**Background**

University groups and rescue schools ask for a small rubble crawler on whegs: rotating feet that roll on flat ground and step over edges. They use it to study gaits and to carry sensors over debris. A small machine shop will build it to order, about 20 a year, one customer at a time.

**Goals**

- Carry 2.65 kg on a flat top.
- Roll at 0.4 m/s laden on level ground, without bobbing, so that the camera picture stays steady.
- Climb a 30 degree slope, and climb and drop off single 40 mm steps, all laden.
- Let the user change the gait in software.
- Drive on, unladen, after rolling onto its back, with at least 40 mm of ground clearance either way up.
- Send live pictures by 2.4 GHz radio, and show a light at the rear.
- Work for 1 hour on a charge at an average of 25 W.
- Hold its place on a slope when the radio link drops.

**Constraints**

- Mass 2.4 kg without payload.
- It passes through a gap 230 mm wide and 150 mm high, and fits a case 410 mm long inside, feet included.
- Dust, grit and splashes; no wading.
- The operator wears gloves and must be able to switch it off by hand.
- It charges without being opened, from the customers' 17 to 24 V supplies with a 5.5 x 2.1 mm plug.
- Bought parts and outside work: at most 3,000 euros a robot, for a selling price near 7,000.
- The shop can't pay for moulds or dies at this number, and one fitter builds each robot with hand tools.

The designer's answer:

**What the ground asks of one foot**

1. *Load cases.* I design for 2.6 kg of robot and 2.65 kg of payload, 5.25 kg in all. If three feet carry it, the middle one stands alone on its side and takes about half. On a step it lifts that half on its full radius. A laden drop, taken as 45 mm for margin, puts an estimated 580 to 770 N on one foot. That estimate is still to be tested.

**Rolling level and still stepping**

2. *Six sectors.* Four feet can't take turns in threes, so I use six. A three-spoked foot of 65 mm radius would drop its hub by half the radius, 32.5 mm, between spokes. A full wheel has no edge to hook a step. A 210 degree sector has both a round tread and a straight edge. With its tips rounded it rolls for 206 degrees, so the two tripods overlap by 26 degrees if each turns in phase, or by 8 as drawn, with the middle feet set 18 degrees off, and the hubs keep their height.

3. *Radius 65 mm.* The gap would allow 75. With neighbours overlapping by 10 mm, that makes 2 x 140 + 150 = 430 mm, too long for the case, and it raises the step torque to 1.9 N m. At 65 mm and a hip pitch of 120 the length is 370.

4. *Middle pair further out.* Feet in one line would need a pitch over 130 and a trunk at least 20 mm longer. I let them overlap in side view and set the middle pair 15.9 mm further out, which leaves 11.9 mm between wheel faces. The price is width, 204.8 mm, and a longer hub.

5. *Axles in the mid-plane.* The trunk is 39.5 mm thick, so the clearance is 65 - 19.75 = 45 mm either way up.

**Six drives in a trunk 152 mm wide**

6. *One motor a foot.* A chain along each side would save motors but fix the gait. Servo actuators with absolute encoders, at roughly 300 euros each, would take 1,800 of the 3,000. I choose brushed 12 V motors with 100:1 planetary gearboxes, and add one magnet and one sensor a hub to find the phase.

7. *End to end.* Each unit is 65 mm long behind its face, which sits 5 mm inside the trunk. Two of them leave 12 mm between encoders, which the battery leads use. This needs a short gear motor made to order.

8. *Torque chain.*
   - Step: 5.25 / 2 x 9.81 x 0.065 = 1.7 N m.
   - Slope of 30 degrees: half of 5.25 x 9.81 x 0.5 x 0.065 = 0.84 N m, under the rated 1 N m.
   - Motor: the bridge stops at 2.8 A, and (2.8 - 0.15) x 0.88 = 2.3 N m.
   - Gearbox: 2.5 N m peak.

**Keeping shocks out of the gearbox**

9. *Slipping cone.* A current limit can't stop the rotor's own momentum in a jam. A bronze cone on the shaft therefore slips in the hub's greased taper: 420 N x 0.11 x (10 / sin 15 + 5.1) = 2 N m. A disc spring under a threaded cap presses it. The magnet is on the wheel's side of the cone, so the phase is found again after a slip.

10. *Hubs on hollow spindles.* The gearbox output bears 100 N, far less than a landing. Each hub runs on a 7075 spindle clamped to the mount by the motor screws, and the shaft only turns the cone. A corner hub has one double-row 3801, whose outer row takes 0.9 x 770 = 690 N of its 775 N. The middle wheel overhangs further, so I add a 6802 at the root. The 3801 then takes 770 x 20.9 / 11 = 1,460 N of 1,550, and the 6802 takes 690 N of 1,250. With 6% in hand on an estimated force, the 3801 isn't shown to hold; the larger bearings asked for below must cover this too. The middle spindle's tube sees 770 x 24.4 / 288 = 65 MPa at its root. Its 2.8 mm foot, cut by the screws' countersinks, is still to be tested.

**A light trunk that one fitter can close**

11. *Two plates and six mounts.* The plates are 3 mm phenolic laminate. Aluminium would add about 330 g for the pair. Milled 6061 mounts hold the drives and space the plates 33.5 mm apart. The corner mount is symmetrical about the mid-plane, so one pattern fits all four corners. All six sectors are one pattern too, in 4 mm laminate.

12. *Walls.* Printed PA12 walls fork over tongues on the mounts, with a closed foam frame round each. They need no moulds and no screws.

13. *Bays.* The 94 mm between the front and middle motors holds the 3 Ah three-cell pack and the radio. The rear bay holds the driver and control boards, joined by a ribbon. Two antennas made for use beside metal sit in the nose and on the left, since motors and mounts surround them.

14. *Outside fittings.* Camera and charging socket are in the nose, where no wheel passes; the lamp is at the rear. The switch lies in an open dish, 27 x 23 mm, with its boot 0.3 mm under the top face, so a payload or slab lies clear of it and a gloved thumb gets in.

15. *No brakes.* They would add mass at every hip. When the radio drops, the motor rail stays on and the motors hold.

**Making**

- Plates and sectors: routed from sheet in one set-up each, so a sector's tread runs true to its notch.
- Mounts: milled from bar, inside first. The seats for gearbox and spindle are then bored in line.
- Spindles, hubs, cones and caps: turned, then milled for holes, flanges and pockets. The hubs are hard-anodised for the taper.
- Walls, switch well and battery tray: sintered from nylon powder. Grooves have 0.2 mm of play a side.
- Lens, camera window and foam pieces: laser-cut.
- Bought: gear motors, bearings, seals, springs, circlips, battery, camera, radio, antennas, switch and connectors.

**Assembly and service**

1. Screw spindle and gear motor together through each mount.
2. Fit out the walls, then push drives and walls together end-on in a jig, so that the foam is squeezed and not dragged.
3. Set the frame on the bottom plate and screw it down.
4. Fit standoffs, battery tray, lead comb, boards and radio. Plug in the leads, battery last.
5. Close the lid, which already carries the switch well, with 16 screws into the mounts.
6. Slide each hub on; fit circlip, cone, spring and cap; screw on the wheel.
7. Run in each cone and set its cap on a torque arm to slip at 2 N m.

No cable crosses a moving joint. A wheel comes off with four screws, and an M4 screw jacks a cone off its shaft. To change a gear motor the frame must be opened: its shaft needs 15 mm to draw straight out, and the gap behind is 12.

**Check against the brief**

- Payload 2.65 kg: met for drive torque, with the load centred. A load that is only strapped to the flat top could slide off and hurt someone, so the corner mounts have four M3 threads under plain holes in the top plate, 142 mm apart across and 179 mm along. They lie behind the switch, nothing stands above the top, and the load's screws may reach 9 mm below its face.
- Speed: met by calculation, 0.48 m/s against 0.4, even at 1 N m on 11.1 V.
- Level rolling: 26 degrees of overlap in phase, 8 as drawn; to be tested.
- Slope: torque met, 0.84 of 1 N m; grip missed. It needs a friction of tan 30 = 0.58, and a bare laminate tread seldom grips that well. The sectors need a bonded rubber tread within the same radius. Its thickness, its hold at the tips and its level rolling have still to be worked out, and its grip on wet or dusty ground is to be tested.
- Climbing 40 mm: torque met by calculation with the load centred, 1.7 of 2 N m. That leaves little for a worn cone, a load off centre or the mass that the changes here add; the climb is to be tested.
- Dropping 40 mm: to be tested for a square landing, missed for a sideways one. This is the weakest spot. 770 N sideways at the tread would put 770 x 65 / 10 = 5,000 N on a corner bearing row that bears 775, and 770 x 44 / 164 = 207 MPa in the laminate near a sector's tip, which would probably break it. All six hubs need larger bearings set further apart on stronger spindles, and the sectors thicker laminate, worked out for that blow and then drop-tested; this costs mass and some of the 25 mm of width still free.
- Gait in software: met, with six separate drives.
- Running on its back: clearance met, 45 mm against 40 both ways up; the driving is to be tested.
- Picture and rear light: fitted; radio range to be tested.
- One hour: met by calculation with a new pack, 0.8 x 33.3 Wh / 25 W = 1.07 h with a fifth kept in reserve. An aged or cold pack may fall short: the hour takes 25 / (0.8 x 11.1) = 2.8 Ah, so a larger pack or a date for replacing it has to be worked out.
- Holding on a slope: to be tested. If the controller resets, the shorted motors let the laden robot creep, by estimate 20 mm/s on 32 degrees; its software must take up the hold again by itself.
- Mass 2.4 kg: missed. My sum is 2.6 kg, 8% over; wheel bearings and slipping cones are the cause. I know no cheap way to shed 200 g, and the changes in this list add to it: will the buyer take a heavier robot?
- Gap and case: met, 204.8 of 230 wide, 130 of 150 high, 370 of 410 long.
- Dust and splashes: seals throughout; to be tested.
- Gloved switch: to be tested on a robot at rest, missed on a moving one. The load must not cover it. It lies between the front feet, so a moving robot must first be stopped by radio. Should that fail, the feet can catch a hand: a cord ending behind the rear feet must pull a plug in the tail that makes every bridge short its motor, since a dead rail would let the robot roll back on a slope. The main switch and the radio's stop command cut that rail as drawn, so both must short the motors too. The circuit for this, the plug's place beside a shortened lamp and the cord's length have still to be worked out, and the cord's snagging has to be tested. A pointed stone can throw the switch when the robot lies on its back: the dish needs a stiff guard that a gloved thumb can open, still to be designed.
- Charging closed from 17 to 24 V: provided for; to be tested.
- Cost: not costed. Brushed motors, shared patterns and the absence of moulds serve it.
- Moulds and hand tools: none of the shop's own pieces needs a mould or die; the gear motor's maker must say whether his short form does. Building by one fitter is to be tried.

The stop cord, the shorting circuit, the switch's guard, the rubber treads and the larger bearings, with their new hubs, spindles and thicker sectors, are not in the model that follows. They hold up its release, and so do the costing and the buyer's answer on mass.

design.py (build123d, millimetres) builds the pieces and their assembly, and ends with product, the parts list, where each made piece names the folder of its shop programs. Its other words: bodies: what moves as one, the first standing still; joins: how the copies of a body hold; joints: a tree, each at 0 in the pose drawn; holds_by: the pair that keeps a setting, or hand, or load; couples: gears, screws, belts and cables; rolls: how it runs on the floor; cables: drawn only; order: each copy with the way it comes from, and how far; show: about six seconds of the product at work; along: threaded on before the wire is fixed; in_place: wound, tied or threaded where it sits; carries: the load of its use; yearly: how many are made in a year; spec: the ratings, loads, sizes and flows of such a product; drives: what moves each axis; tools: tool points with their payload; unit: two parts of one bought reducer or screw. Part 1 of 2:

FILE: design.py
"""Hexapod with six sector wheels. x runs across the trunk, +y is forward, the lamp is at the rear."""
import math

from build123d import *


# Trunk
LENGTH, WIDTH, THICKNESS = 277.5, 204.8, 39.5
TRUNK_W, CORNER_R = 152, 3
PLATE_T = 3
ROOM_H = THICKNESS - 2 * PLATE_T
FLOOR, CEILING = -ROOM_H / 2, ROOM_H / 2  # heights inside the trunk count from the axles
HIP_PITCH = 120
OVERHANG = LENGTH / 2 - HIP_PITCH
SCREW_EDGE = 5  # plate screws from the plate's edge

# Wheels
WHEEL_R, WHEEL_T, SECTOR = 65, 4, 210
BOSS_D, TIP_R = 25, 2  # the boss is the hub's nose, which the sector embraces
AXLE_Z = WHEEL_R
END_PHASE, MIDDLE_PHASE = 30, 48  # the raised tripod's centre lines, from forward toward up
HIPS = {  # side, place along the trunk, angle of the sector
    "front left": (-1, HIP_PITCH, END_PHASE + 180),
    "front right": (1, HIP_PITCH, END_PHASE),
    "rear left": (-1, -HIP_PITCH, END_PHASE + 180),
    "rear right": (1, -HIP_PITCH, END_PHASE),
    "middle left": (-1, 0, MIDDLE_PHASE),
    "middle right": (1, 0, MIDDLE_PHASE + 180),
}

# Fasteners
M3, M3_CORE, M3_CLEAR, M3_SINK = 3, 2.5, 3.4, 6.72  # countersink for ISO 10642
TAP_DEPTH, TAP_RUNOUT = 6, 1.5
DOWEL_D, DOWEL_L, DOWEL_TIGHT, DOWEL_FREE, DOWEL_PROUD = 2.5, 8, 2.48, 2.53, 3.5
INSERT_D, INSERT_L, INSERT_BOSS_D, INSERT_BOSS_H, EAR_L = 4, 4, 8, 5.5, 16
LEAD_IN = 0.3
PRINT_GAP = 0.2  # play a side on printed pieces

# Gear motor, built to order in a short, heavy-duty form so that two lie end to end
# Pieces of a hip have z outward along the axle, from the trunk's side face.
GEARBOX_D, GEARBOX_L, MOTOR_D, MOTOR_L, ENCODER_D, ENCODER_L = 28, 27, 26, 32, 18, 6
SPIGOT_D, SPIGOT_H, FACE_PCD, FACE_DEPTH = 16, 2, 22, 5  # the standard face of a 28 mm planetary gearbox
SHAFT_D, SHAFT_L, SHAFT_AF = 6, 15, 5  # to order: length, two flats, and 0.3 of end float, which follows the hub's end play and the cone's wear
RATIO, RATED_TORQUE, SLIP_TORQUE, GEARBOX_PEAK = 100, 1, 2, 2.5
FACE_Z = -5
SHAFT_END = FACE_Z + SHAFT_L
MOTOR_Z = FACE_Z - GEARBOX_L
ENCODER_Z = MOTOR_Z - MOTOR_L
FACE_HOLES = PolarLocations(FACE_PCD / 2, 4, 45, rotate=False).locations

# Mounts
MOUNT_T = 10
CORNER_BACK, CORNER_LEG = 44, 34  # along the side from the axle; across the end
LEG_T = 9  # the leg cradles the gearbox and takes a screw from each plate
MIDDLE_HALF = 26
TONGUE_L, TONGUE_T, END_TONGUE_T = 3, 3, 1.75
END_TONGUE_DEPTH = 1.5 * END_TONGUE_T  # its middle, below the end face
POCKET_D, POCKET_BACK = 28.5, 31
SPIGOT_SEAT_D, WEB_T = 16.03, 2.2  # the motor screws clamp the web between gearbox and spindle
FOOT_SEAT_D, FOOT_T = 30.02, -FACE_Z - WEB_T  # recess for the spindle's foot, bored in line with the spigot's seat
SEAL_D, SEAL_W, LIP_T = 12, 2, 0.8  # shaft seal 6 x 12 x 2
SENSOR_D, SENSOR_L, SENSOR_X, SENSOR_HOLE = 4, 12, -18, 4.1
CORNER_SCREWS = [(OVERHANG - SCREW_EDGE, -SCREW_EDGE), (-39, -SCREW_EDGE), (OVERHANG - SCREW_EDGE, -26)]
LOAD_POINT = (-30.5, -SCREW_EDGE)  # thread for the payload's screw; the bottom plate covers its twin, which lets one mount fit all corners
MIDDLE_SCREWS = [(21, -SCREW_EDGE), (-21, -SCREW_EDGE)]

# Spindles and wheel bearings. Each hub runs on a hollow spindle, so the gearbox gives torque and carries no wheel.
# A laden landing puts 580 to 770 N on a wheel. A corner wheel lies between the load centres of its 3801 (10 apart, 775 N a row at rest)
# and puts 0.9 of that on the outer row; a middle wheel puts 1.9 times as much on its 3801 (1550 N) and 0.9 on its 6802 (1250 N).
FOOT_D, SPINDLE_BORE, SHOULDER_D, JOURNAL_PLAY, SEAT_GRIP = 30, 9, 14.6, 0.01, 0.01  # journals g6; the outer rings are pressed into M7 seats with retaining compound
BEARING_BORE, BEARING_D, BEARING_W, BEARING_SPLIT = 12, 21, 7, 15  # 3801
ROOT_BORE, ROOT_D, ROOT_W, ROOT_SPLIT = 15, 24, 5, 17.9  # 6802, at the root of a middle spindle
ROOT_JOURNAL_D, ROOT_JOURNAL_L = ROOT_BORE - JOURNAL_PLAY, 6.3
CLIP_GROOVE_D, CLIP_GROOVE_W, CLIP_LAND, CLIP_T = 11.5, 1.1, 1.4, 1  # groove to DIN 471, 12 x 1, for an inverted-lug circlip
SPINDLE_TIP = BEARING_W + CLIP_GROOVE_W + CLIP_LAND  # this and the heights of the slipping cone count from the 3801's inner face

# Slipping cone. A disc spring presses the bronze cone on the gearbox's shaft into the hub's greased taper:
# 420 N x 0.11 x (10 / sin 15 + 5.1) = 2 N m, over a laden step's 1.7 and under the gearbox's peak of 2.5.
# The cone is run in; then the cap is turned until the motor slips it at that torque on a torque arm, and thread locker holds and seals the cap.
CONE_D, CONE_L, CONE_ANGLE, CONE_GAP, THROAT_D = 20, 2, 15, 0.4, 19.2  # mean diameter; half angle, too steep to lock
SLEEVE_D, GUIDE_D, GUIDE_H, JACK_THREAD = 8.6, 9.8, 0.9, 4  # an M4 screw jacks the cone off its shaft
SOCKET_BORE, SOCKET_AF, RELIEF_L, RELIEF_R = 6.06, 5.06, 5.3, 1.1  # pocket for the shaft: a bond line of 0.03, and room for the cutter in its corners
SPRING_D, SPRING_BORE, SPRING_T, SPRING_FREE, SPRING_SQUEEZE = 20, 10.2, 0.8, 1.35, 0.2  # DIN 2093 B 20; the cap has travel for 750 N
HUB_CAP_D, HUB_CAP_PITCH, HUB_CAP_CORE, HUB_CAP_T, HUB_THREAD_L = 22, 0.75, 21.2, 2.3, 2.7  # M22 x 0.75
PIN_HOLE_D, PIN_HOLE_DEPTH, PIN_HOLE_SPAN = 2.5, 1.4, 14  # for a two-pin driver
CONE_FLARE = math.tan(math.radians(CONE_ANGLE))
CONE_SMALL, CONE_LARGE = CONE_D - CONE_L * CONE_FLARE, CONE_D + CONE_L * CONE_FLARE
CONE_TOP = SPINDLE_TIP + CONE_GAP + CONE_L
TAPER_Z = CONE_TOP - (CONE_LARGE - THROAT_D) / 2 / CONE_FLARE
HUB_CAP_Z = CONE_TOP + SPRING_FREE - SPRING_SQUEEZE
HUB_END = HUB_CAP_Z + HUB_CAP_T + 0.05

BARREL_D = 30
HUB_GAP, NOSE_D, WAIST_D = 1, 24.96, 22
FLANGE_R, FLANGE_T, FLANGE_RIM, FLANGE_TIP_R, FLANGE_ROOT_R = 21, 5.5, 0.5, 1.5, 4  # a sector, hidden behind the wheel's
HUB_PCD, HUB_HOLE_STEP = 34, 56
HUB_HOLES = PolarLocations(HUB_PCD / 2, 4, -1.5 * HUB_HOLE_STEP, 4 * HUB_HOLE_STEP, rotate=False).locations
HUB_DOWEL = tuple(Vector(HUB_PCD / 2, 0).rotate(Axis.Z, HUB_HOLE_STEP))[:2]
MAGNET_D, MAGNET_T, MAGNET_DEPTH, MIDDLE_MAGNET_Z, GLUE_GAP = 4, 2, 2.2, 4, 0.1  # on the wheel's side of the cone, so the phase is found again after a slip
END_WHEEL_Z = HUB_GAP + FLANGE_T
MIDDLE_WHEEL_Z = (WIDTH - TRUNK_W) / 2 - WHEEL_T
END_BEARING_Z, MIDDLE_BEARING_Z = HUB_GAP, MIDDLE_WHEEL_Z + WHEEL_T - HUB_END
SOCKET_END = SHAFT_END + 0.5

# Walls and gaskets
GASKET_W, GASKET_GAP, END_GASKET_T = 2, 1.35, 1.5  # a closed foam frame round each wall, squeezed by a third
WALL_H = ROOM_H - 2 * GASKET_GAP
SIDE_L = HIP_PITCH - CORNER_BACK - MIDDLE_HALF - 2 * GASKET_GAP
SIDE_Y = (HIP_PITCH - CORNER_BACK + MIDDLE_HALF) / 2
SIDE_T, FORK_L, FORK_T = 3, 5, 9
END_L = TRUNK_W - 2 * (CORNER_LEG - TONGUE_L + GASKET_GAP)
END_T = 5
GROOVE_DEPTH = TONGUE_L - GASKET_GAP + PRINT_GAP
JACK_Y, JACK_HOLE, JACK_RIM, JACK_DEPTH, JACK_TAG_X = -7.5, 8.2, 2, 13, 2.5  # socket 5.5 x 2.1 with an M8 neck, below the camera
JACK_RECESS_D, JACK_RECESS, JACK_PANEL, JACK_BOSS_D = 11.4, 2.8, 2.5, 14
JACK_SEAL_D, JACK_SEAL_T = 10.5, 1  # the rim squeezes it by a fifth
CAP_D, CAP_T, CAP_TAB_W, CAP_TAB_L, CAP_TAB_ANGLE = 9, 1.2, 7, 10, 25
CAP_PEG_D, CAP_PEG_L, CAP_PEG_X = 3, 3.2, 11.5  # anchors the cap's tether
SCOOP_L, SCOOP_W, SCOOP_DEPTH = 17, 12, 3.2  # a fingertip's way under the cap's tab
VENT_D, VENT_T, VENT_HOLE, VENT_AT = 8, 0.3, 2, (-30, 8)
LENS_L, LENS_H, LENS_R, LENS_X, PILOT_LAMP_X, PILOT_LAMP_D = 64, 14, 2, -5, 35, 3
GLAZING_T, LEDGE_W, LEDGE_T, LIGHT_PIPE_L = 2, 1.5, 0.8, 2.5
LAMP_BOARD_L, LAMP_BOARD_W, LAMP_BOARD_T, LAMP_LEAD_Y = 78, 22, 1, 8
WINDOW_D, CAMERA_W, CAMERA_BASE_T, CAMERA_LENS_D, CAMERA_LENS_L, CAMERA_Z = 10, 8.5, 2.5, 7, 4, -6.4
CAMERA_Y, CAMERA_BOSS_W, CAMERA_BOSS_H = 8, 11.2, 9

# Switch well in the top plate
WELL_L, WELL_W, WELL_R, WELL_Y = 30, 26, 4, 113
WELL_DEPTH, WELL_WALL, WELL_FLANGE, WELL_FLOOR, WELL_FLOOR_W = 4.8, 1.5, 3, 2, 22  # the floor is thick between the motors
WELL_SCREWS = [(-20, -10), (20, -10)]
SWITCH_L, SWITCH_W, SWITCH_RIM, SWITCH_CUT_L, SWITCH_CUT_W = 15, 10.5, 1.5, 13.5, 8.5  # rocker switch
SWITCH_DEPTH, SWITCH_TAB_L, SWITCH_TABS, SWITCH_TILT = 10.5, 6, (0, 5), 11
BOOT_T, BOOT_LIP, BOOT_H, BOOT_TAPER = 0.4, 0.3, 4.2, 1.5  # its lip is clamped under the switch's rim
SWITCH_SINK = WELL_DEPTH - BOOT_LIP

# Inside the trunk
PAD_L, PAD_W, PAD_T, PAD_X = 16, 14, 5, 28
BATTERY_L, BATTERY_W, BATTERY_H, BATTERY_Y, BATTERY_R = 96, 46, 22, 47, 2
TRAY_T, FENCE_T, FENCE_H, FENCE_L, CUSHION_T = 4, 1.8, 13, 10, 2
TRAY_SCREWS = [(x, y) for y in (-17, 17) for x in (-53.5, 53.5)]
STRAP_W, STRAP_T, STRAP_X, STRAP_GROOVE = 12, 1, 28, 1.3
BATTERY_Z = FLOOR + TRAY_T + CUSHION_T
COMB_L, COMB_T, COMB_Y = 128, 5, 18
STANDOFF_H, STANDOFF_AF, BOARD_T, BOARD_R, BOARD_HOLE = 8, 5.5, 1.6, 2, 3.2
BOARD_Z = FLOOR + STANDOFF_H
BOARD_TOP = BOARD_Z + BOARD_T
DRIVER_L, DRIVER_W, DRIVER_Y = 124, 46, -45
DRIVER_HOLES = [(side * x, y) for x, y in ((57, 18.5), (12, 18.5), (40, -18.5)) for side in (-1, 1)]
CONTROL_L, CONTROL_W, CONTROL_Y = 100, 34, -87
CONTROL_HOLES = [(side * x, y) for x, y in ((34, 12.5), (45, -12.5)) for side in (-1, 1)]
RADIO_L, RADIO_W, RADIO_AT, RADIO_HOLES = 44, 24, (-34, 88), [(-17, -7), (9, 7)]
ANTENNA_L, ANTENNA_W, ANTENNA_T, ANTENNA_X = 25, 23, 2.5, 27.5  # one in the nose, clear of the wheels, and one on the left wall

# Connectors. JST headers: length, width, height, height with the plug in.
XH2, XH3, XH6, PH2, PH3, PH4 = (7.4, 5.8, 7, 9.8), (9.9, 5.8, 7, 9.8), (17.4, 5.8, 7, 9.8), (5.9, 4.5, 6, 8), (7.9, 4.5, 6, 8), (9.9, 4.5, 6, 8)
IDC40 = (58.4, 8.9, 8.9, 13)
SHROUD_T, SHROUD_FLOOR, KEY_W, PLUG_GRIP = 0.7, 1.5, 2, 0.04
XT30_W, XT30_H, XT30_L, XT30_ENTRY, XT30_GRIP, XT30_PITCH, XT30_HOLE = 10.2, 5.2, 10, 5, 8, 5, 1.8
MOTOR_SOCKETS = [(side * x, -8) for x in (50, 10, 30) for side in (-1, 1)]  # on the driver board, in the order of HIPS
BATTERY_SOCKET, THERMISTOR_SOCKET, SWITCH_SOCKET, CHARGE_SOCKET, DRIVER_LINK = (0, 11), (14, 9.6), (46, 18), (52, 10.5), (0, -17.5)
INDEX_SOCKETS = [(side * 44, y) for y in (5, -2.5, 12.5) for side in (-1, 1)]  # on the control board
LAMP_SOCKET, RADIO_SOCKET, CONTROL_LINK = (30, -12), (-30, -12), (0, 11.5)
RIBBON_W, RIBBON_T, RIBBON_HELD = 50.8, 0.9, 3
LINK_SPAN = DRIVER_Y + DRIVER_LINK[1] - CONTROL_Y - CONTROL_LINK[1]
LANE, HIGH_LANE = 14.8, 15.4  # leads run at these heights, over motors and over gearboxes
OUTLET_X = TRUNK_W / 2 + ENCODER_Z - ENCODER_L / 2
RADIO_LEAD_X, MOTOR_LEAD_X, INDEX_LEAD_X = -16, 40, 60  # where leads cross the middle axis, well clear of the battery plug
COMB_NOTCHES = [(0, 8, 16), (RADIO_LEAD_X, 2, 3), (SWITCH_SOCKET[0], 3.2, 3), (CHARGE_SOCKET[0], 3.9, 3),  # place, width, depth
                *[(side * x, width, depth) for x, width, depth in ((MOTOR_LEAD_X, 3.2, 4), (INDEX_LEAD_X, 2, 3)) for side in (-1, 1)]]

MOUNT_SCREWS = [(side * (TRUNK_W / 2 + z), y + math.copysign(1, y) * x) for side, y, _ in HIPS.values() for x, z in (CORNER_SCREWS if y else MIDDLE_SCREWS)]
STANDOFFS = ([(x, y + DRIVER_Y) for x, y in DRIVER_HOLES] + [(x, y + CONTROL_Y) for x, y in CONTROL_HOLES]
             + [(x + RADIO_AT[0], y + RADIO_AT[1]) for x, y in RADIO_HOLES])
TRAY_HOLES = [(x, y + BATTERY_Y) for x, y in TRAY_SCREWS]
WELL_HOLES = [(x, y + WELL_Y) for x, y in WELL_SCREWS]
LOAD_HOLES = [(side * (TRUNK_W / 2 + LOAD_POINT[1]), y + math.copysign(1, y) * LOAD_POINT[0]) for side, y, _ in HIPS.values() if y]
TOP_HOLES = MOUNT_SCREWS + WELL_HOLES
BOTTOM_HOLES = MOUNT_SCREWS + TRAY_HOLES + STANDOFFS

UP = (Align.CENTER, Align.CENTER, Align.MIN)
DOWN = (Align.CENTER, Align.CENTER, Align.MAX)


def underside(z):
    """A plane at height z that faces down."""
    return Plane((0, 0, z), x_dir=(1, 0, 0), z_dir=(0, 0, -1))


def radial(angle, radius, z):
    """A plane on a cylinder about z that faces outward."""
    way = Vector(1, 0, 0).rotate(Axis.Z, angle)
    return Plane(way * radius + Vector(0, 0, z), x_dir=(0, 0, 1), z_dir=way)


def bore(d, depth, lead_in=0.0):
    """A round hole, down from each current location."""
    Cylinder(d / 2, depth, align=DOWN, mode=Mode.SUBTRACT)
    if lead_in:
        Cone(d / 2, d / 2 + lead_in, lead_in, align=DOWN, mode=Mode.SUBTRACT)


def tapped_m3(depth=TAP_DEPTH):
    bore(M3, depth)
    bore(M3_CORE, depth + TAP_RUNOUT)


def countersunk_m3(depth):
    bore(M3_CLEAR, depth, (M3_SINK - M3_CLEAR) / 2)



def make_top_plate():
    with BuildPart() as plate:
        with BuildSketch():
            RectangleRounded(TRUNK_W, LENGTH, CORNER_R)
            with Locations((0, WELL_Y)):
                RectangleRounded(WELL_L, WELL_W, WELL_R, mode=Mode.SUBTRACT)
        extrude(amount=-PLATE_T)
        with Locations(*LOAD_HOLES):
            bore(M3_CLEAR, PLATE_T)
        with Locations(*TOP_HOLES):
            countersunk_m3(PLATE_T)
    return plate.part


def make_bottom_plate():
    """Like the top plate, it has its outer face on z = 0; it is turned over about y to fit."""
    with BuildPart() as plate:
        with BuildSketch():
            RectangleRounded(TRUNK_W, LENGTH, CORNER_R)
        extrude(amount=-PLATE_T)
        with Locations(*[(-x, y) for x, y in BOTTOM_HOLES]):
            countersunk_m3(PLATE_T)
    return plate.part


def sector(radius):
    with BuildSketch() as outline:
        with BuildLine():
            rim = CenterArc((0, 0), radius, -SECTOR / 2, SECTOR)
            Polyline(rim @ 1, (0, 0), rim @ 0)
        make_face()
    return outline.sketch


def corners_at(sketch, radius):
    """The two corners where a sector's flanks meet the circle of that radius."""
    return [v for v in sketch.vertices() if v.X < 0 and abs(v.Y) > 1 and abs(math.hypot(v.X, v.Y) - radius) < 0.01]


def make_sector_wheel():
    with BuildPart() as wheel:
        with BuildSketch() as outline:
            add(sector(WHEEL_R))
            Circle(BOSS_D / 2, mode=Mode.SUBTRACT)  # more than a half circle, so it centres the wheel
            fillet(corners_at(outline, WHEEL_R), TIP_R)
            fillet(corners_at(outline, BOSS_D / 2), TIP_R / 2)
        extrude(amount=WHEEL_T)
        with Locations((0, 0, WHEEL_T)):
            with Locations(*HUB_HOLES):
                countersunk_m3(WHEEL_T)
            with Locations(HUB_DOWEL):
                bore(DOWEL_FREE, WHEEL_T)
    return wheel.part


# ---------------------------------------------------------------- mounts, spindles, hubs

def drive_seat(screws):
    """What every mount has: seats for the gearbox's spigot, the spindle's foot and the index sensor, and its screw holes."""
    with Locations(underside(FACE_Z)):
        bore(SPIGOT_SEAT_D, WEB_T, LEAD_IN)
    bore(FOOT_SEAT_D, FOOT_T, LEAD_IN)
    with Locations((SENSOR_X, 0, -LIP_T)):
        bore(SENSOR_HOLE, MOUNT_T)
    with Locations(*FACE_HOLES):
        bore(M3_CLEAR, -FACE_Z)
    with Locations(*[Plane((x, way * ROOM_H / 2, z), z_dir=(0, way, 0)) for x, z in screws for way in (1, -1)]):
        tapped_m3()


def make_corner_mount():
    """Motor plate, plate spacer and corner of the trunk in one. x points to the trunk's end; it fits all four corners."""
    with BuildPart() as mount:
        with BuildSketch(Plane.XZ) as plan:
            Polygon((OVERHANG, 0), (-CORNER_BACK, 0), (-CORNER_BACK, -MOUNT_T), (OVERHANG - LEG_T, -MOUNT_T),
                    (OVERHANG - LEG_T, TONGUE_L - CORNER_LEG), (OVERHANG, TONGUE_L - CORNER_LEG), align=None)
            fillet(plan.vertices().group_by(Axis.X)[-1].sort_by(Axis.Y)[-1], CORNER_R)
            with Locations((-CORNER_BACK - TONGUE_L / 2, -MOUNT_T / 2)):
                Rectangle(TONGUE_L, TONGUE_T)  # tongue for the side wall
            with Locations((OVERHANG - END_TONGUE_DEPTH, TONGUE_L / 2 - CORNER_LEG)):
                Rectangle(END_TONGUE_T, TONGUE_L)  # tongue for the end wall
        extrude(amount=ROOM_H / 2, both=True)
        with BuildSketch(Plane.XY.offset(FACE_Z)):
            with Locations(((POCKET_D / 2 - POCKET_BACK) / 2, 0)):
                SlotOverall(POCKET_D / 2 + POCKET_BACK, POCKET_D)
        extrude(amount=-CORNER_LEG - FACE_Z, mode=Mode.SUBTRACT)
        drive_seat(CORNER_SCREWS + [LOAD_POINT])
    return mount.part


def make_middle_mount():
    with BuildPart() as mount:
        with BuildSketch(Plane.XZ):
            with Locations((0, -MOUNT_T / 2)):
                Rectangle(2 * MIDDLE_HALF, MOUNT_T)
                Rectangle(2 * (MIDDLE_HALF + TONGUE_L), TONGUE_T)  # tongues for the side walls
        extrude(amount=ROOM_H / 2, both=True)
        with Locations(underside(-MOUNT_T)):
            bore(POCKET_D, MOUNT_T + FACE_Z)
        drive_seat(MIDDLE_SCREWS)
    return mount.part


def spindle_body(bearing_z):
    """The foot holds the shaft seal. Shoulder and circlip hold the 3801's inner ring, and with it the wheel, both ways."""
    with BuildPart() as spindle:
        Cylinder(FOOT_D / 2, FOOT_T, align=DOWN)
        Cylinder(SHOULDER_D / 2, bearing_z, align=UP)
        Cylinder((BEARING_BORE - JOURNAL_PLAY) / 2, bearing_z + SPINDLE_TIP, align=UP)
        chamfer(spindle.edges().group_by(Axis.Z)[0] + spindle.edges().group_by(Axis.Z)[-1], LEAD_IN)
        with BuildSketch(Plane.XY.offset(bearing_z + BEARING_W)):
            Circle(SHOULDER_D / 2)
            Circle(CLIP_GROOVE_D / 2, mode=Mode.SUBTRACT)
        extrude(amount=CLIP_GROOVE_W, mode=Mode.SUBTRACT)
        with Locations(underside(-FOOT_T)):
            bore(SEAL_D, SEAL_W, LEAD_IN)
            bore(SPINDLE_BORE, FOOT_T + bearing_z + SPINDLE_TIP)
        with Locations(*FACE_HOLES):
            countersunk_m3(FOOT_T)
    return spindle.part


def make_short_spindle():
    return spindle_body(END_BEARING_Z)


def make_long_spindle():
    """The 6802's inner ring floats on the journal at its root."""
    with BuildPart() as spindle:
        add(spindle_body(MIDDLE_BEARING_Z))
        with BuildSketch(Plane.XZ):
            Polygon((SHOULDER_D / 2, 0), (ROOT_JOURNAL_D / 2, 0), (ROOT_JOURNAL_D / 2, ROOT_JOURNAL_L), (SHOULDER_D / 2, ROOT_JOURNAL_L + LEAD_IN), align=None)
        revolve(axis=Axis.Z)
    return spindle.part


def flange_outline(barrel_d):
    with BuildSketch() as outline:
        add(sector(FLANGE_R))
        Circle(barrel_d / 2 + FLANGE_RIM)
        fillet(corners_at(outline, FLANGE_R), FLANGE_TIP_R)
        fillet(corners_at(outline, barrel_d / 2 + FLANGE_RIM), FLANGE_ROOT_R)
    return outline.sketch


def hub_head(barrel_d, bearing_z, wheel_z):
    """What both hubs have: the wheel's flange and pilot; inside, the 3801's seat, the taper for the cone and the cap's thread."""
    with BuildPart() as head:
        extrude(Plane.XY.offset(wheel_z) * flange_outline(barrel_d), amount=FLANGE_T, dir=(0, 0, -1))
        with Locations((0, 0, bearing_z)):
            Cylinder(NOSE_D / 2, HUB_END, align=UP)
        chamfer(head.edges().group_by(Axis.Z)[-1], LEAD_IN)
        with Locations(underside(bearing_z)):
            bore(BEARING_D - SEAT_GRIP, BEARING_W, LEAD_IN)
        with Locations((0, 0, bearing_z + TAPER_Z)):
            Cone(THROAT_D / 2, CONE_LARGE / 2, CONE_TOP - TAPER_Z, align=UP, mode=Mode.SUBTRACT)
        with Locations((0, 0, bearing_z + HUB_END)):
            bore(THROAT_D, HUB_END)
            bore(HUB_CAP_CORE, HUB_END - CONE_TOP)
            bore(HUB_CAP_D, HUB_THREAD_L)
        with Locations((0, 0, wheel_z)):
            with Locations(*HUB_HOLES):
                bore(M3, FLANGE_T)
            with Locations(HUB_DOWEL):
                bore(DOWEL_TIGHT, FLANGE_T)
    return head.part


# The floors of the index magnets' pockets, on the sector's centre line: in the short hub's inner face, and in the long hub's barrel.
END_MAGNET_SEAT = underside(HUB_GAP + MAGNET_DEPTH).location * Pos(HUB_PCD / 2, 0)
MIDDLE_MAGNET_SEAT = radial(0, BARREL_D / 2 - MAGNET_DEPTH, MIDDLE_MAGNET_Z).location


def make_short_hub():
    with BuildPart() as hub:
        add(hub_head(BOSS_D, END_BEARING_Z, END_WHEEL_Z))
        with Locations(END_MAGNET_SEAT):
            Cylinder((MAGNET_D + GLUE_GAP) / 2, MAGNET_DEPTH, align=UP, mode=Mode.SUBTRACT)
    return hub.part


def make_long_hub():
    with BuildPart() as hub:
        with Locations((0, 0, HUB_GAP)):
            Cylinder(BARREL_D / 2, MIDDLE_WHEEL_Z - FLANGE_T - HUB_GAP, align=UP)
        chamfer(hub.edges().group_by(Axis.Z)[0], LEAD_IN)
        with Locations(underside(HUB_GAP)):
            bore(ROOT_D - SEAT_GRIP, ROOT_W, LEAD_IN)
            bore(WAIST_D, MIDDLE_WHEEL_Z)
        add(hub_head(BARREL_D, MIDDLE_BEARING_Z, MIDDLE_WHEEL_Z))
        with Locations(MIDDLE_MAGNET_SEAT):
            Cylinder((MAGNET_D + GLUE_GAP) / 2, MAGNET_DEPTH, align=UP, mode=Mode.SUBTRACT)
    return hub.part


def shaft_pocket():
    with BuildSketch() as section:
        Circle(SOCKET_BORE / 2)
        Rectangle(SOCKET_AF - RELIEF_R, 2 * SOCKET_BORE, mode=Mode.INTERSECT)
        RectangleRounded(SOCKET_AF, RELIEF_L, RELIEF_R)
    return section.sketch


POCKET_DRILL, JACK_THREAD_L = 4.8, END_BEARING_Z + CONE_TOP + GUIDE_H - SOCKET_END


def drive_cone(bearing_z):
    """Its sleeve reaches down the spindle, and is bonded over 9 mm of the shaft and both flats with retaining compound, so it has no play:
    6 MPa at the gearbox's peak, where the compound bears 20. It cures with the spring pressing it home, which lines it up with the taper."""
    top = bearing_z + CONE_TOP
    with BuildPart() as cone:
        with Locations((0, 0, HUB_GAP)):
            Cylinder(SLEEVE_D / 2, top - HUB_GAP, align=UP)
        chamfer(cone.edges().group_by(Axis.Z)[0], LEAD_IN)
        with Locations((0, 0, top)):
            Cone(CONE_SMALL / 2, CONE_LARGE / 2, CONE_L, align=DOWN)
            Cylinder(GUIDE_D / 2, GUIDE_H, align=UP)  # centres the spring
        chamfer(cone.edges().group_by(Axis.Z)[-1], LEAD_IN)
        extrude(Plane.XY.offset(HUB_GAP) * shaft_pocket(), amount=SOCKET_END - HUB_GAP, dir=(0, 0, 1), mode=Mode.SUBTRACT)
        with Locations(underside(HUB_GAP)):
            Cone(POCKET_DRILL / 2, SOCKET_BORE / 2 + LEAD_IN, (SOCKET_BORE - POCKET_DRILL) / 2 + LEAD_IN, align=DOWN, mode=Mode.SUBTRACT)  # lead-in
            bore(POCKET_DRILL, top + GUIDE_H - JACK_THREAD_L - HUB_GAP)
        with Locations((0, 0, top + GUIDE_H)):
            bore(JACK_THREAD, JACK_THREAD_L)
    return cone.part


def make_short_cone():
    return drive_cone(END_BEARING_Z)


def make_long_cone():
    return drive_cone(MIDDLE_BEARING_Z)


def make_hub_cap():
    """Sets the spring, and shuts the greased room of cone and spring against mud."""
    with BuildPart() as cap:
        Cylinder(HUB_CAP_D / 2, HUB_CAP_T, align=UP)
        chamfer(cap.edges().group_by(Axis.Z)[0], LEAD_IN)
        with Locations((0, 0, HUB_CAP_T)):
            with GridLocations(PIN_HOLE_SPAN, 0, 2, 1):
                bore(PIN_HOLE_D, PIN_HOLE_DEPTH)
    return cap.part


# ---------------------------------------------------------------- printed walls, well and tray

def groove(x, z, width, depth):
    """Grooves at x and -x that run the wall's height. The inner lip has the lead-in for the mount's tongue; the outer one carries the gasket."""
    flare, low, high = 0.5, z - width / 2, z + width / 2
    with BuildSketch(Plane.XZ) as section:
        Polygon((x, high), (x - depth, high), (x - depth, low), (x - flare, low), (x, low - flare), align=None)
        mirror(about=Plane.YZ)
    extrude(section.sketch, amount=WALL_H / 2, both=True, mode=Mode.SUBTRACT)


def make_side_wall():
    with BuildPart() as wall:
        Box(SIDE_L, WALL_H, SIDE_T, align=DOWN)
        with GridLocations(SIDE_L - FORK_L, 0, 2, 1):
            Box(FORK_L, WALL_H, FORK_T, align=DOWN)
        groove(SIDE_L / 2, -MOUNT_T / 2, TONGUE_T + 2 * PRINT_GAP, GROOVE_DEPTH)
    return wall.part


def end_wall_blank():
    with BuildPart() as wall:
        Box(END_L, WALL_H, END_T, align=DOWN)
        groove(END_L / 2, -END_TONGUE_DEPTH, END_TONGUE_T + 2 * PRINT_GAP, GROOVE_DEPTH)
    return wall.part


def make_lamp_wall():
    """A knock bends it by 0.75; then the rear motors stand behind it."""
    with BuildPart() as wall:
        add(end_wall_blank())
        with BuildSketch():
            with Locations((LENS_X, 0)):
                RectangleRounded(LENS_L + 2 * PRINT_GAP, LENS_H + 2 * PRINT_GAP, LENS_R + PRINT_GAP)
        extrude(amount=-GLAZING_T, mode=Mode.SUBTRACT)
        with Locations((LENS_X, 0)):
            Box(LENS_L - 2 * LEDGE_W, LENS_H - 2 * LEDGE_W, END_T, align=DOWN, mode=Mode.SUBTRACT)
        with Locations((PILOT_LAMP_X, 0)):
            bore(PILOT_LAMP_D + 0.1, END_T)
        with Locations((0, 0, -END_T)):  # room for the diodes, and the board's seat
            Box(LAMP_BOARD_L - 2, LAMP_BOARD_W - 2, END_T - GLAZING_T - LEDGE_T, align=UP, mode=Mode.SUBTRACT)
            Box(LAMP_BOARD_L + 2 * PRINT_GAP, LAMP_BOARD_W + 2 * PRINT_GAP, LAMP_BOARD_T, align=UP, mode=Mode.SUBTRACT)
    return wall.part


def make_camera_wall():
    """The nose: camera, charging socket, antenna and vent, where no wheel passes."""
    with BuildPart() as wall:
        add(end_wall_blank())
        with Locations((0, CAMERA_Y)):
            Box(CAMERA_BOSS_W, CAMERA_BOSS_W, CAMERA_BOSS_H, align=DOWN)  # reaches in between the motors
            bore(WINDOW_D + 2 * PRINT_GAP, GLAZING_T)
            bore(CAMERA_LENS_D + 2 * PRINT_GAP, CAMERA_BOSS_H)
        with Locations((0, CAMERA_Y, CAMERA_Z)):
            Box(CAMERA_W + 2 * PRINT_GAP, CAMERA_W + 2 * PRINT_GAP, CAMERA_BOSS_H, align=DOWN, mode=Mode.SUBTRACT)
        with Locations((0, JACK_Y)):
            Cylinder(JACK_BOSS_D / 2, JACK_RECESS + JACK_PANEL, align=DOWN)
            bore(JACK_RECESS_D, JACK_RECESS, LEAD_IN)
            bore(JACK_HOLE, JACK_RECESS + JACK_PANEL)
        with BuildSketch():
            with Locations((-(JACK_BOSS_D + SCOOP_L) / 2, JACK_Y)):
                RectangleRounded(SCOOP_L, SCOOP_W, 3)
        extrude(amount=-SCOOP_DEPTH, mode=Mode.SUBTRACT)
        with Locations((CAP_PEG_X, JACK_Y)):
            bore(CAP_PEG_D - 0.4, CAP_PEG_L + 0.3, LEAD_IN)
        with Locations((ANTENNA_X, 0, -END_T)):
            Box(ANTENNA_L + 2 * PRINT_GAP, ANTENNA_W + 2 * PRINT_GAP, ANTENNA_T, align=UP, mode=Mode.SUBTRACT)
        with Locations(VENT_AT):
            bore(VENT_HOLE, END_T)
    return wall.part


def insert_ears(places, z):
    """Ears below z, each with a hole for an insert and a long root toward the middle."""
    with BuildSketch(Plane.XY.offset(z)) as ears:
        with Locations(*[(x - math.copysign((EAR_L - INSERT_BOSS_D) / 2, x), y) for x, y in places]):
            SlotOverall(EAR_L, INSERT_BOSS_D)
    extrude(ears.sketch, amount=-INSERT_BOSS_H)
    with Locations(*[(x, y, z) for x, y in places]):
        bore(INSERT_D, INSERT_BOSS_H)


def make_switch_well():
    """An open dish: the switch lies just under the top plate's face, z = 0, clear of a payload or a slab, and a gloved thumb throws it."""
    with BuildPart() as well:
        with BuildSketch():
            RectangleRounded(WELL_L - 2 * PRINT_GAP, WELL_W - 2 * PRINT_GAP, WELL_R - PRINT_GAP)
        extrude(amount=-PLATE_T)
        chamfer(well.edges().group_by(Axis.Z)[-1], LEAD_IN)
        with BuildSketch(Plane.XY.offset(-PLATE_T)):
            RectangleRounded(WELL_L + 2 * WELL_FLANGE, WELL_W + 2 * WELL_FLANGE, WELL_R)
        extrude(amount=-WELL_FLANGE)
        with BuildSketch(Plane.XY.offset(-PLATE_T)):
            RectangleRounded(WELL_FLOOR_W, WELL_W + 2 * WELL_FLANGE, 2)
        extrude(amount=PLATE_T - WELL_DEPTH - WELL_FLOOR)
        insert_ears(WELL_SCREWS, -PLATE_T)
        with BuildSketch():
            RectangleRounded(WELL_L - 2 * WELL_WALL, WELL_W - 2 * WELL_WALL, WELL_R - WELL_WALL)
        extrude(amount=-WELL_DEPTH, mode=Mode.SUBTRACT)
        Box(SWITCH_CUT_W, SWITCH_CUT_L, WELL_DEPTH + WELL_FLOOR, align=DOWN, mode=Mode.SUBTRACT)
    return well.part


def strap_loop(thickness):
    """A band round battery and tray, in the tray's y and z."""
    height = TRAY_T + CUSHION_T + BATTERY_H - STRAP_GROOVE
    with BuildSketch(Plane.YZ) as loop:
        with Locations((0, STRAP_GROOVE + height / 2)):
            RectangleRounded(BATTERY_W + 2 * thickness, height + 2 * thickness, 1 + thickness)
            RectangleRounded(BATTERY_W, height, 1, mode=Mode.SUBTRACT)
    return loop.sketch


def make_battery_tray():
    length, width = BATTERY_L + 2 * PRINT_GAP, BATTERY_W + 2 * PRINT_GAP
    with BuildPart() as tray:
        with BuildSketch():
            RectangleRounded(length + 2 * FENCE_T, width + 2 * FENCE_T, FENCE_T)
        extrude(amount=FENCE_H)
        insert_ears(TRAY_SCREWS, INSERT_BOSS_H)
        with Locations((0, 0, TRAY_T)):
            Box(length, width, FENCE_H, align=UP, mode=Mode.SUBTRACT)
        chamfer(tray.faces().sort_by(Axis.Z)[-1].inner_wires()[0].edges(), 0.6)
        with Locations((0, 0, TRAY_T)):
            Box(length - 2 * FENCE_L, 2 * width, FENCE_H, align=UP, mode=Mode.SUBTRACT)  # open for straps and leads
        for x in (-STRAP_X, STRAP_X):
            extrude(Pos(x, 0, 0) * strap_loop(3), amount=STRAP_W / 2 + 0.5, both=True, mode=Mode.SUBTRACT)
    return tray.part


# ---------------------------------------------------------------- cut from sheet

def flat_piece(length, width, radius, thickness, holes=()):
    with BuildPart() as piece:
        with BuildSketch():
            RectangleRounded(length, width, radius)
        extrude(amount=thickness)
        if holes:
            with Locations(*[(x, y, thickness) for x, y in holes]):
                bore(BOARD_HOLE, thickness)
    return piece.part


def make_lamp_lens():
    return flat_piece(LENS_L, LENS_H, LENS_R, GLAZING_T)


def make_camera_window():
    with BuildPart() as window:
        Cylinder(WINDOW_D / 2, GLAZING_T, align=UP)
    return window.part


def gasket_frame(length, thickness):
    """Drawn as cut; plates and mounts press it to GASKET_GAP."""
    with BuildPart() as frame:
        with BuildSketch():
            RectangleRounded(length + 2 * GASKET_W, WALL_H + 2 * GASKET_W, 0.5)
            Rectangle(length, WALL_H, mode=Mode.SUBTRACT)
        extrude(amount=thickness)
    return frame.part


def make_side_gasket():
    return gasket_frame(SIDE_L, SIDE_T)


def make_end_gasket():
    return gasket_frame(END_L, END_GASKET_T)


def make_lead_comb():  # grips the leads that cross the middle axis
    with BuildPart() as comb:
        with BuildSketch():
            RectangleRounded(COMB_L, ROOM_H, 1)
            for x, width, depth in COMB_NOTCHES:
                with Locations((x, CEILING)):
                    RectangleRounded(width, 2 * depth, 0.5, mode=Mode.SUBTRACT)
        extrude(amount=COMB_T)
    return comb.part


def make_motor_pad():  # drawn as cut; the motor presses a quarter into it
    return flat_piece(PAD_L, PAD_W, 1, PAD_T)


def make_battery_cushion():
    return flat_piece(BATTERY_L - 4, BATTERY_W - 4, 2, CUSHION_T)


# ---------------------------------------------------------------- boards

def make_driver_board():
    with BuildPart() as board:
        add(flat_piece(DRIVER_L, DRIVER_W, BOARD_R, BOARD_T, DRIVER_HOLES))
        with Locations((*BATTERY_SOCKET, BOARD_T)):
            with GridLocations(XT30_PITCH, 0, 2, 1):
                bore(XT30_HOLE, BOARD_T)  # pins of the battery socket
    return board.part


def make_control_board():
    return flat_piece(CONTROL_L, CONTROL_W, BOARD_R, BOARD_T, CONTROL_HOLES)


def make_lamp_board():
    return flat_piece(LAMP_BOARD_L, LAMP_BOARD_W, BOARD_R, LAMP_BOARD_T)


# ---------------------------------------------------------------- bought: gear motor

RING_D, COVER_T, END_PLATE_T, ROTOR_SHAFT_D, SUN_D, SUN_L, CAN_BORE = 23, 7, 2, 2, 5, 5, 18


def make_gearbox():
    with BuildPart() as box:
        with Locations((0, 0, FACE_Z)):
            Cylinder(GEARBOX_D / 2, GEARBOX_L, align=DOWN)
            Cylinder(SPIGOT_D / 2, SPIGOT_H, align=UP)
        chamfer(box.edges().group_by(Axis.Z)[0] + box.edges().group_by(Axis.Z)[-1], LEAD_IN)
        with BuildSketch(Plane.XY.offset(FACE_Z - COVER_T), Plane.XY.offset(MOTOR_Z + END_PLATE_T)):
            Circle(GEARBOX_D / 2)
            Circle(GEARBOX_D / 2 - 0.4, mode=Mode.SUBTRACT)
        extrude(amount=0.5, mode=Mode.SUBTRACT)  # seams of front cover, ring gear and motor flange
        with Locations((0, 0, FACE_Z - COVER_T)):
            bore(RING_D, GEARBOX_L - COVER_T - END_PLATE_T)
        with Locations((0, 0, FACE_Z + SPIGOT_H)):
            bore(SHAFT_D + 0.06, GEARBOX_L + SPIGOT_H)
        with Locations((0, 0, FACE_Z)):
            with Locations(*FACE_HOLES):
                bore(M3, FACE_DEPTH)
    return box.part


def make_output_shaft():
    """The shaft with its planet carriers."""
    with BuildPart() as shaft:
        with Locations((0, 0, FACE_Z - COVER_T - 0.05)):
            Cylinder(SHAFT_D / 2, COVER_T + SHAFT_L + 0.05, align=UP)
            Cylinder(RING_D / 2 - 0.5, GEARBOX_L - COVER_T - END_PLATE_T - 0.1, align=DOWN)
        chamfer(shaft.edges().group_by(Axis.Z)[-1], LEAD_IN)
        with GridLocations(SHAFT_AF + SHAFT_D, 0, 2, 1):
            Box(SHAFT_D, SHAFT_D, SHAFT_L, align=UP, mode=Mode.SUBTRACT)  # the flats end short of the seal
        with Locations(underside(MOTOR_Z + END_PLATE_T)):
            bore(SUN_D + 0.4, SUN_L + 1)
    return shaft.part


def make_motor():
    with BuildPart() as motor:
        with Locations((0, 0, MOTOR_Z)):
            Cylinder(MOTOR_D / 2, MOTOR_L, align=DOWN)
            fillet(motor.edges().group_by(Axis.Z)[0], 0.8)
            bore(ROTOR_SHAFT_D + 0.06, MOTOR_L)
        with Locations((0, 0, MOTOR_Z - END_PLATE_T)):
            bore(CAN_BORE, MOTOR_L - 2 * END_PLATE_T)
    return motor.part


def make_motor_rotor():
    with BuildPart() as rotor:
        with Locations((0, 0, MOTOR_Z + END_PLATE_T + 0.5)):
            Cylinder(SUN_D / 2, SUN_L, align=UP)  # sun pinion
            Cylinder(ROTOR_SHAFT_D / 2, MOTOR_L + 2 * END_PLATE_T, align=DOWN)
        with Locations((0, 0, MOTOR_Z - END_PLATE_T - 0.05)):
            Cylinder(CAN_BORE / 2 - 0.4, 0.7 * MOTOR_L, align=DOWN)  # armature
            Cylinder(3, MOTOR_L - 2 * END_PLATE_T - 0.1, align=DOWN)  # commutator
        with Locations((0, 0, ENCODER_Z - 1.5)):
            Cylinder(6, 2.5, align=DOWN)  # encoder magnet
    return rotor.part


def make_encoder():
    with BuildPart() as cap:
        with Locations((0, 0, ENCODER_Z)):
            Cylinder(ENCODER_D / 2, ENCODER_L, align=DOWN)
        fillet(cap.edges().group_by(Axis.Z)[0], 0.6)
        with Locations((0, 0, ENCODER_Z)):
            bore(ENCODER_D - 4, ENCODER_L - 1)
        with Locations(radial(180, ENCODER_D / 2 + 1, ENCODER_Z - ENCODER_L / 2)):
            Cylinder(2.2, 2, align=DOWN)  # outlet of the six-core lead
    return cap.part


# ---------------------------------------------------------------- bought: other parts

def ring(outside, inside, height):
    with BuildPart() as part:
        Cylinder(outside / 2, height, align=UP)
        if inside:
            Cylinder(inside / 2, height, align=UP, mode=Mode.SUBTRACT)
    return part.part


def make_shaft_seal():
    inner, outer = SHAFT_D / 2, SEAL_D / 2
    with BuildPart() as seal:
        with BuildSketch(Plane.XZ):
            Polygon((inner, 0), (inner, -0.4), (inner + 1, -SEAL_W), (outer, -SEAL_W), (outer, 0), (outer - 1, 0),
                    (outer - 1, 0.8 - SEAL_W), (inner + 1.3, 0.8 - SEAL_W), (inner + 0.5, 0), align=None)
        revolve(axis=Axis.Z)
    return seal.part


def make_wheel_bearing_outer_ring():
    """With the two seals, which lie below its faces."""
    with BuildPart() as outer:
        add(ring(BEARING_D, BEARING_SPLIT + 0.1, BEARING_W))
        with Locations(underside(0), Plane.XY.offset(BEARING_W)):
            bore(BEARING_D - 2.4, 0.3)
    return outer.part


CLIP_BACK, CLIP_ECCENTRIC, CLIP_LUG_W, CLIP_LUG_ANGLE, CLIP_GAP, CLIP_HOLE = 2.1, 0.5, 3, 25, 3.3, 1.3


def make_circlip():
    """Inverted-lug ring, Seeger AV 12, for the DIN 471 groove. Its lugs point inward and its rim is round,
    so that it passes the hub's throat spread, with room for straight pliers."""
    inner = CLIP_GROOVE_D / 2
    lugs = PolarLocations(inner + CLIP_BACK / 2, 2, -90 - CLIP_LUG_ANGLE, 4 * CLIP_LUG_ANGLE).locations
    with BuildPart() as clip:
        with BuildSketch() as flat:
            Circle(inner + CLIP_BACK)
            with Locations((0, -CLIP_ECCENTRIC)):
                Circle(inner + CLIP_ECCENTRIC, mode=Mode.SUBTRACT)  # it thins toward the lugs
            with Locations(*lugs):
                Rectangle(2 * CLIP_BACK, CLIP_LUG_W)
            Circle(inner + CLIP_BACK, mode=Mode.INTERSECT)
            Circle(inner, mode=Mode.SUBTRACT)  # back and lugs seat on the groove's floor
            Rectangle(CLIP_GAP, inner + 2 * CLIP_BACK, align=(Align.CENTER, Align.MAX), mode=Mode.SUBTRACT)
            fillet(flat.vertices(), 0.15 * CLIP_BACK)
            with Locations(*lugs):
                Circle(CLIP_HOLE / 2, mode=Mode.SUBTRACT)  # for the pliers
        extrude(amount=CLIP_T)
    return clip.part


def make_disc_spring():
    """Its inner edge stands on z = 0. Drawn free: the cap presses it down by SPRING_SQUEEZE."""
    with BuildPart() as spring:
        with BuildSketch(Plane.XZ):
            Polygon((SPRING_BORE / 2, 0), (SPRING_D / 2, SPRING_FREE - SPRING_T), (SPRING_D / 2, SPRING_FREE), (SPRING_BORE / 2, SPRING_T), align=None)
        revolve(axis=Axis.Z)
    return spring.part


def hex_socket(across_flats, depth, z=0.0):
    with BuildSketch(Plane.XY.offset(z)) as socket:
        RegularPolygon(across_flats / 2, 6, major_radius=False)
    extrude(socket.sketch, amount=-depth, mode=Mode.SUBTRACT)


def make_countersunk_screw(length):
    with BuildPart() as screw:
        Cylinder(M3 / 2, length, align=DOWN)
        Cone(M3 / 2, M3_SINK / 2, (M3_SINK - M3) / 2, align=DOWN)
        hex_socket(2, 1.3)
    return screw.part


def make_cap_screw(length):
    with BuildPart() as screw:
        Cylinder(2.75, M3, align=UP)
        chamfer(screw.edges().group_by(Axis.Z)[-1], 0.25)
        Cylinder(M3 / 2, length, align=DOWN)
        hex_socket(2.5, 1.6, M3)
    return screw.part


def make_insert():
    with BuildPart() as insert:
        Cylinder(INSERT_D / 2, INSERT_L, align=DOWN)
        bore(M3, INSERT_L)
    return insert.part


def make_standoff():
    with BuildPart() as standoff:
        Cylinder(0.59 * STANDOFF_AF, STANDOFF_H, align=UP)
        chamfer(standoff.edges().filter_by(GeomType.CIRCLE), 0.08 * STANDOFF_AF)  # turned ends, which cut the hexagon's corners
        with BuildSketch():
            RegularPolygon(STANDOFF_AF / 2, 6, major_radius=False, rotation=30)
        extrude(amount=STANDOFF_H, mode=Mode.INTERSECT)
        with Locations((0, 0, 0), (0, 0, STANDOFF_H / 2)):
            Cylinder(M3 / 2, STANDOFF_H / 2, align=UP, mode=Mode.SUBTRACT)  # threads
    return standoff.part


def make_battery():
    with BuildPart() as pack:
        Box(BATTERY_L, BATTERY_W, BATTERY_H, align=UP)
        fillet(pack.edges(), BATTERY_R)
    return pack.part


def make_battery_strap():
    with BuildPart() as strap:
        extrude(strap_loop(STRAP_T), amount=STRAP_W / 2, both=True)
    return strap.part

def make_radio_module():
    with BuildPart() as radio:
        add(flat_piece(RADIO_L, RADIO_W, 1, BOARD_T, RADIO_HOLES))
        with Locations((-4, 0, BOARD_T)):
            Box(18, 18, 3, align=UP)  # shield
        with Locations((RADIO_L / 2 - 3, 6, BOARD_T), (RADIO_L / 2 - 3, -6, BOARD_T)):
            Box(6, 8, 3, align=UP)  # plugs of link and camera
        with Locations((2 - RADIO_L / 2, 3, BOARD_T), (6 - RADIO_L / 2, RADIO_W / 2 - 2, BOARD_T)):
            Box(4, 4, 3, align=UP)  # antenna plugs
    return radio.part


def make_camera():
    with BuildPart() as camera:
        Box(CAMERA_W, CAMERA_W, CAMERA_BASE_T, align=DOWN)
        Cylinder(CAMERA_LENS_D / 2, CAMERA_LENS_L, align=UP)
        with Locations((0, 0, CAMERA_LENS_L)):
            bore(2, 0.8, 0.8)
    return camera.part


def make_charging_socket():
    with BuildPart() as jack:
        Cylinder(5, JACK_RIM, align=UP)
        Cylinder(4, 8, align=DOWN)
        Cylinder(3.25, 9, align=DOWN)
        with Locations((0, 0, JACK_RIM)):
            bore(5.7, 9.5)
        with Locations((0, 0, -7.5)):
            Cylinder(1, 8, align=UP)  # centre pin
        with Locations((JACK_TAG_X, 0, -JACK_DEPTH), (-JACK_TAG_X, 0, -JACK_DEPTH)):
            Box(0.5, 2.2, 4, align=UP)  # solder tags
    return jack.part


def make_dust_cap():
    """A flap with a plug for the socket, a raised tab to peel it by, and a tether that ends in a peg."""
    with BuildPart() as cap:
        with BuildSketch():
            Circle(CAP_D / 2)
            with Locations((CAP_PEG_X / 2, 0)):
                SlotCenterToCenter(CAP_PEG_X, CAP_PEG_D + 2)
        extrude(amount=CAP_T)
        with BuildSketch(Plane((1 - CAP_D / 2, 0, 0)).rotated((0, CAP_TAB_ANGLE, 0))):
            with Locations((-CAP_TAB_L / 2, 0)):
                RectangleRounded(CAP_TAB_L, CAP_TAB_W, 1)
        extrude(amount=CAP_T)
        Cylinder(2.95, 3, align=DOWN)  # 0.2 over the socket's bore
        chamfer(cap.edges().group_by(Axis.Z)[0], 0.5)
        bore(3.9, 3)
        with Locations((CAP_PEG_X, 0)):
            Cylinder(CAP_PEG_D / 2, CAP_PEG_L, align=DOWN)
        chamfer(cap.edges().group_by(Axis.Z)[0], 0.4)
    return cap.part


def make_socket_nut():
    with BuildPart() as nut:
        with BuildSketch():
            RegularPolygon(6.5, 6, major_radius=False)
            Circle(4, mode=Mode.SUBTRACT)
        extrude(amount=4)
    return nut.part


def make_switch_housing():
    with BuildPart() as housing:
        Box(SWITCH_L, SWITCH_W, SWITCH_RIM, align=UP)
        fillet(housing.edges().filter_by(Axis.Z), 1)
        chamfer(housing.faces().sort_by(Axis.Z)[-1].edges(), 0.5)
        Box(SWITCH_CUT_L - 0.3, SWITCH_CUT_W - 0.3, SWITCH_DEPTH, align=DOWN)
        with BuildSketch(Plane.XZ):  # snap wedges
            end = SWITCH_CUT_L / 2 - 0.2
            Polygon((end, -BOOT_LIP - WELL_FLOOR), (end, -0.65 * SWITCH_DEPTH), (end + 0.7, -BOOT_LIP - WELL_FLOOR), align=None)
            mirror(about=Plane.YZ)
        extrude(amount=0.22 * SWITCH_CUT_W, both=True)
        with Locations((0, 0, -4)):
            Box(SWITCH_CUT_L - 2.3, SWITCH_CUT_W - 1.7, SWITCH_L, align=UP, mode=Mode.SUBTRACT)
        with Locations(Location((0, 0, SWITCH_RIM / 2), (90, 0, 0))):
            Cylinder(0.65, SWITCH_CUT_W - 0.8, mode=Mode.SUBTRACT)  # pivots
        with Locations(*[(x, 0, -SWITCH_DEPTH) for x in SWITCH_TABS]):
            Box(0.8, 2.8, SWITCH_TAB_L, align=DOWN)
    return housing.part


def make_switch_rocker():
    r, slope, dip = SWITCH_CUT_L / 2 - 1.3, math.tan(math.radians(SWITCH_TILT)), SWITCH_RIM / 2 + 0.3
    with BuildPart() as rocker:
        with BuildSketch(Plane.XZ):
            Circle(r)
            Polygon((0, dip), (-r, dip + r * slope), (-r, -2), (r, -2), (r, dip + r * slope), align=None, mode=Mode.INTERSECT)
        extrude(amount=SWITCH_CUT_W / 2 - 1, both=True)
        Cylinder(0.6, SWITCH_CUT_W - 0.9, rotation=(90, 0, 0))
    return rocker.part


def make_switch_boot():
    """A slack silicone hood over rim and rocker."""
    with BuildPart() as boot:
        for wall, lip, mode in ((BOOT_T, BOOT_LIP, Mode.ADD), (0, 0, Mode.SUBTRACT)):
            length, width = SWITCH_L + 2 * wall, SWITCH_W + 2 * wall
            for z, inset in ((-lip, 0), (SWITCH_RIM + wall, 0), (BOOT_H - BOOT_T + wall, BOOT_TAPER)):
                with BuildSketch(Plane.XY.offset(z)):
                    RectangleRounded(length - 2 * inset, width - 2 * inset, 1 + wall)
            loft(ruled=True, mode=mode)
        Box(SWITCH_CUT_L - 0.3, SWITCH_CUT_W - 0.3, BOOT_LIP, align=DOWN, mode=Mode.SUBTRACT)
    return boot.part


def make_socket(kind):
    """A shrouded header with a keyway."""
    length, width, height, _ = kind
    with BuildPart() as socket:
        Box(length, width, height, align=UP)
        with Locations((0, 0, SHROUD_FLOOR)):
            Box(length - 2 * SHROUD_T, width - 2 * SHROUD_T, height, align=UP, mode=Mode.SUBTRACT)
        with Locations((0, width / 2, height / 2)):
            Box(KEY_W, width, height, align=UP, mode=Mode.SUBTRACT)
    return socket.part


def make_plug(kind):
    length, width, height, mated = kind
    with BuildPart() as plug:
        with Locations((0, 0, mated)):
            Box(length - 2 * SHROUD_T + PLUG_GRIP, width - 2 * SHROUD_T, mated - SHROUD_FLOOR, align=DOWN)
            chamfer(plug.edges().group_by(Axis.Z)[0], LEAD_IN)
            Box(length, width - 2 * SHROUD_T, 1, align=DOWN)  # finger ledge
        with Locations((0, (width - SHROUD_T) / 2, mated)):
            Box(KEY_W - 0.2, SHROUD_T, mated - height / 2, align=DOWN)  # key
    return plug.part


def make_link_ribbon():
    """The arch of flat cable between the two IDC plugs; the origin is the driver board's socket."""
    with BuildPart() as ribbon:
        with BuildSketch(Plane.YZ):
            with Locations((-LINK_SPAN / 2, IDC40[3])):
                Circle((LINK_SPAN + RIBBON_T) / 2)
                Circle((LINK_SPAN - RIBBON_T) / 2, mode=Mode.SUBTRACT)
                Rectangle(2 * LINK_SPAN, LINK_SPAN, align=(Align.CENTER, Align.MAX), mode=Mode.SUBTRACT)
        extrude(amount=RIBBON_W / 2, both=True)
        with Locations((0, 0, IDC40[3]), (0, -LINK_SPAN, IDC40[3])):
            Box(RIBBON_W, RIBBON_T, RIBBON_HELD, align=DOWN)
    return ribbon.part


def make_link_plug():
    with BuildPart() as plug:
        add(make_plug(IDC40))
        with Locations((0, 0, IDC40[3])):
            Box(RIBBON_W, RIBBON_T, RIBBON_HELD, align=DOWN, mode=Mode.SUBTRACT)  # the contacts cut into the ribbon here
    return plug.part


def xt30_section(inset, z):
    """Round on one side and square on the other, which keys the plug."""
    with BuildSketch(Plane.XY.offset(z)) as section:
        Rectangle(XT30_W - 2 * inset, XT30_H - 2 * inset)
        fillet(section.vertices().group_by(Axis.X)[-1], XT30_H / 2 - inset - 0.5)
    return section.sketch


def make_battery_socket():
    """It stands upright, so that the plug's grip is above the parts round it."""
    with BuildPart() as socket:
        extrude(xt30_section(0, 0), amount=XT30_L)
        extrude(xt30_section(SHROUD_T, XT30_L), amount=-XT30_ENTRY, mode=Mode.SUBTRACT)
    return socket.part


def make_battery_plug():
    with BuildPart() as plug:
        extrude(xt30_section(0, XT30_L), amount=XT30_GRIP)
        extrude(xt30_section(SHROUD_T - PLUG_GRIP / 2, XT30_L), amount=-XT30_ENTRY)
        with Locations(*[(side * XT30_W / 2, 0, XT30_L + z) for side in (-1, 1) for z in (2, 4, 6)]):
            Box(0.8, XT30_H, 0.8, mode=Mode.SUBTRACT)  # finger ribs
    return plug.part


# ---------------------------------------------------------------- places

def at(x, y, z):
    """A place in the trunk; z counts from the axles."""
    return Pos(x, y, AXLE_Z + z)


def on_side(side, y, x_dir):
    return Plane((side * TRUNK_W / 2, y, AXLE_Z), x_dir=x_dir, z_dir=(side, 0, 0)).location


TURNED_OVER = Rot(0, 180, 0)
hips = [on_side(side, y, (0, math.copysign(1, y), 0)) for side, y, _ in HIPS.values()]
hubs = [on_side(side, y, Vector(0, 1, 0).rotate(Axis.X, phase)) for side, y, phase in HIPS.values()]
wheels = [hub * Pos(0, 0, END_WHEEL_Z) for hub in hubs[:4]] + [hub * Pos(0, 0, MIDDLE_WHEEL_Z) for hub in hubs[4:]]
BEARING_ZS = 4 * [END_BEARING_Z] + 2 * [MIDDLE_BEARING_Z]
journals, seats = ([place * Pos(0, 0, z) for place, z in zip(places, BEARING_ZS)] for places in (hips, hubs))
magnet_places = [hub * END_MAGNET_SEAT for hub in hubs[:4]] + [hub * MIDDLE_MAGNET_SEAT for hub in hubs[4:]]
sides = [on_side(side, y, (0, 1, 0)) for side, y in ((-1, SIDE_Y), (-1, -SIDE_Y), (1, -SIDE_Y), (1, SIDE_Y))]
rear, front = (Plane((0, way * LENGTH / 2, AXLE_Z), x_dir=(-way, 0, 0), z_dir=(0, way, 0)).location for way in (-1, 1))
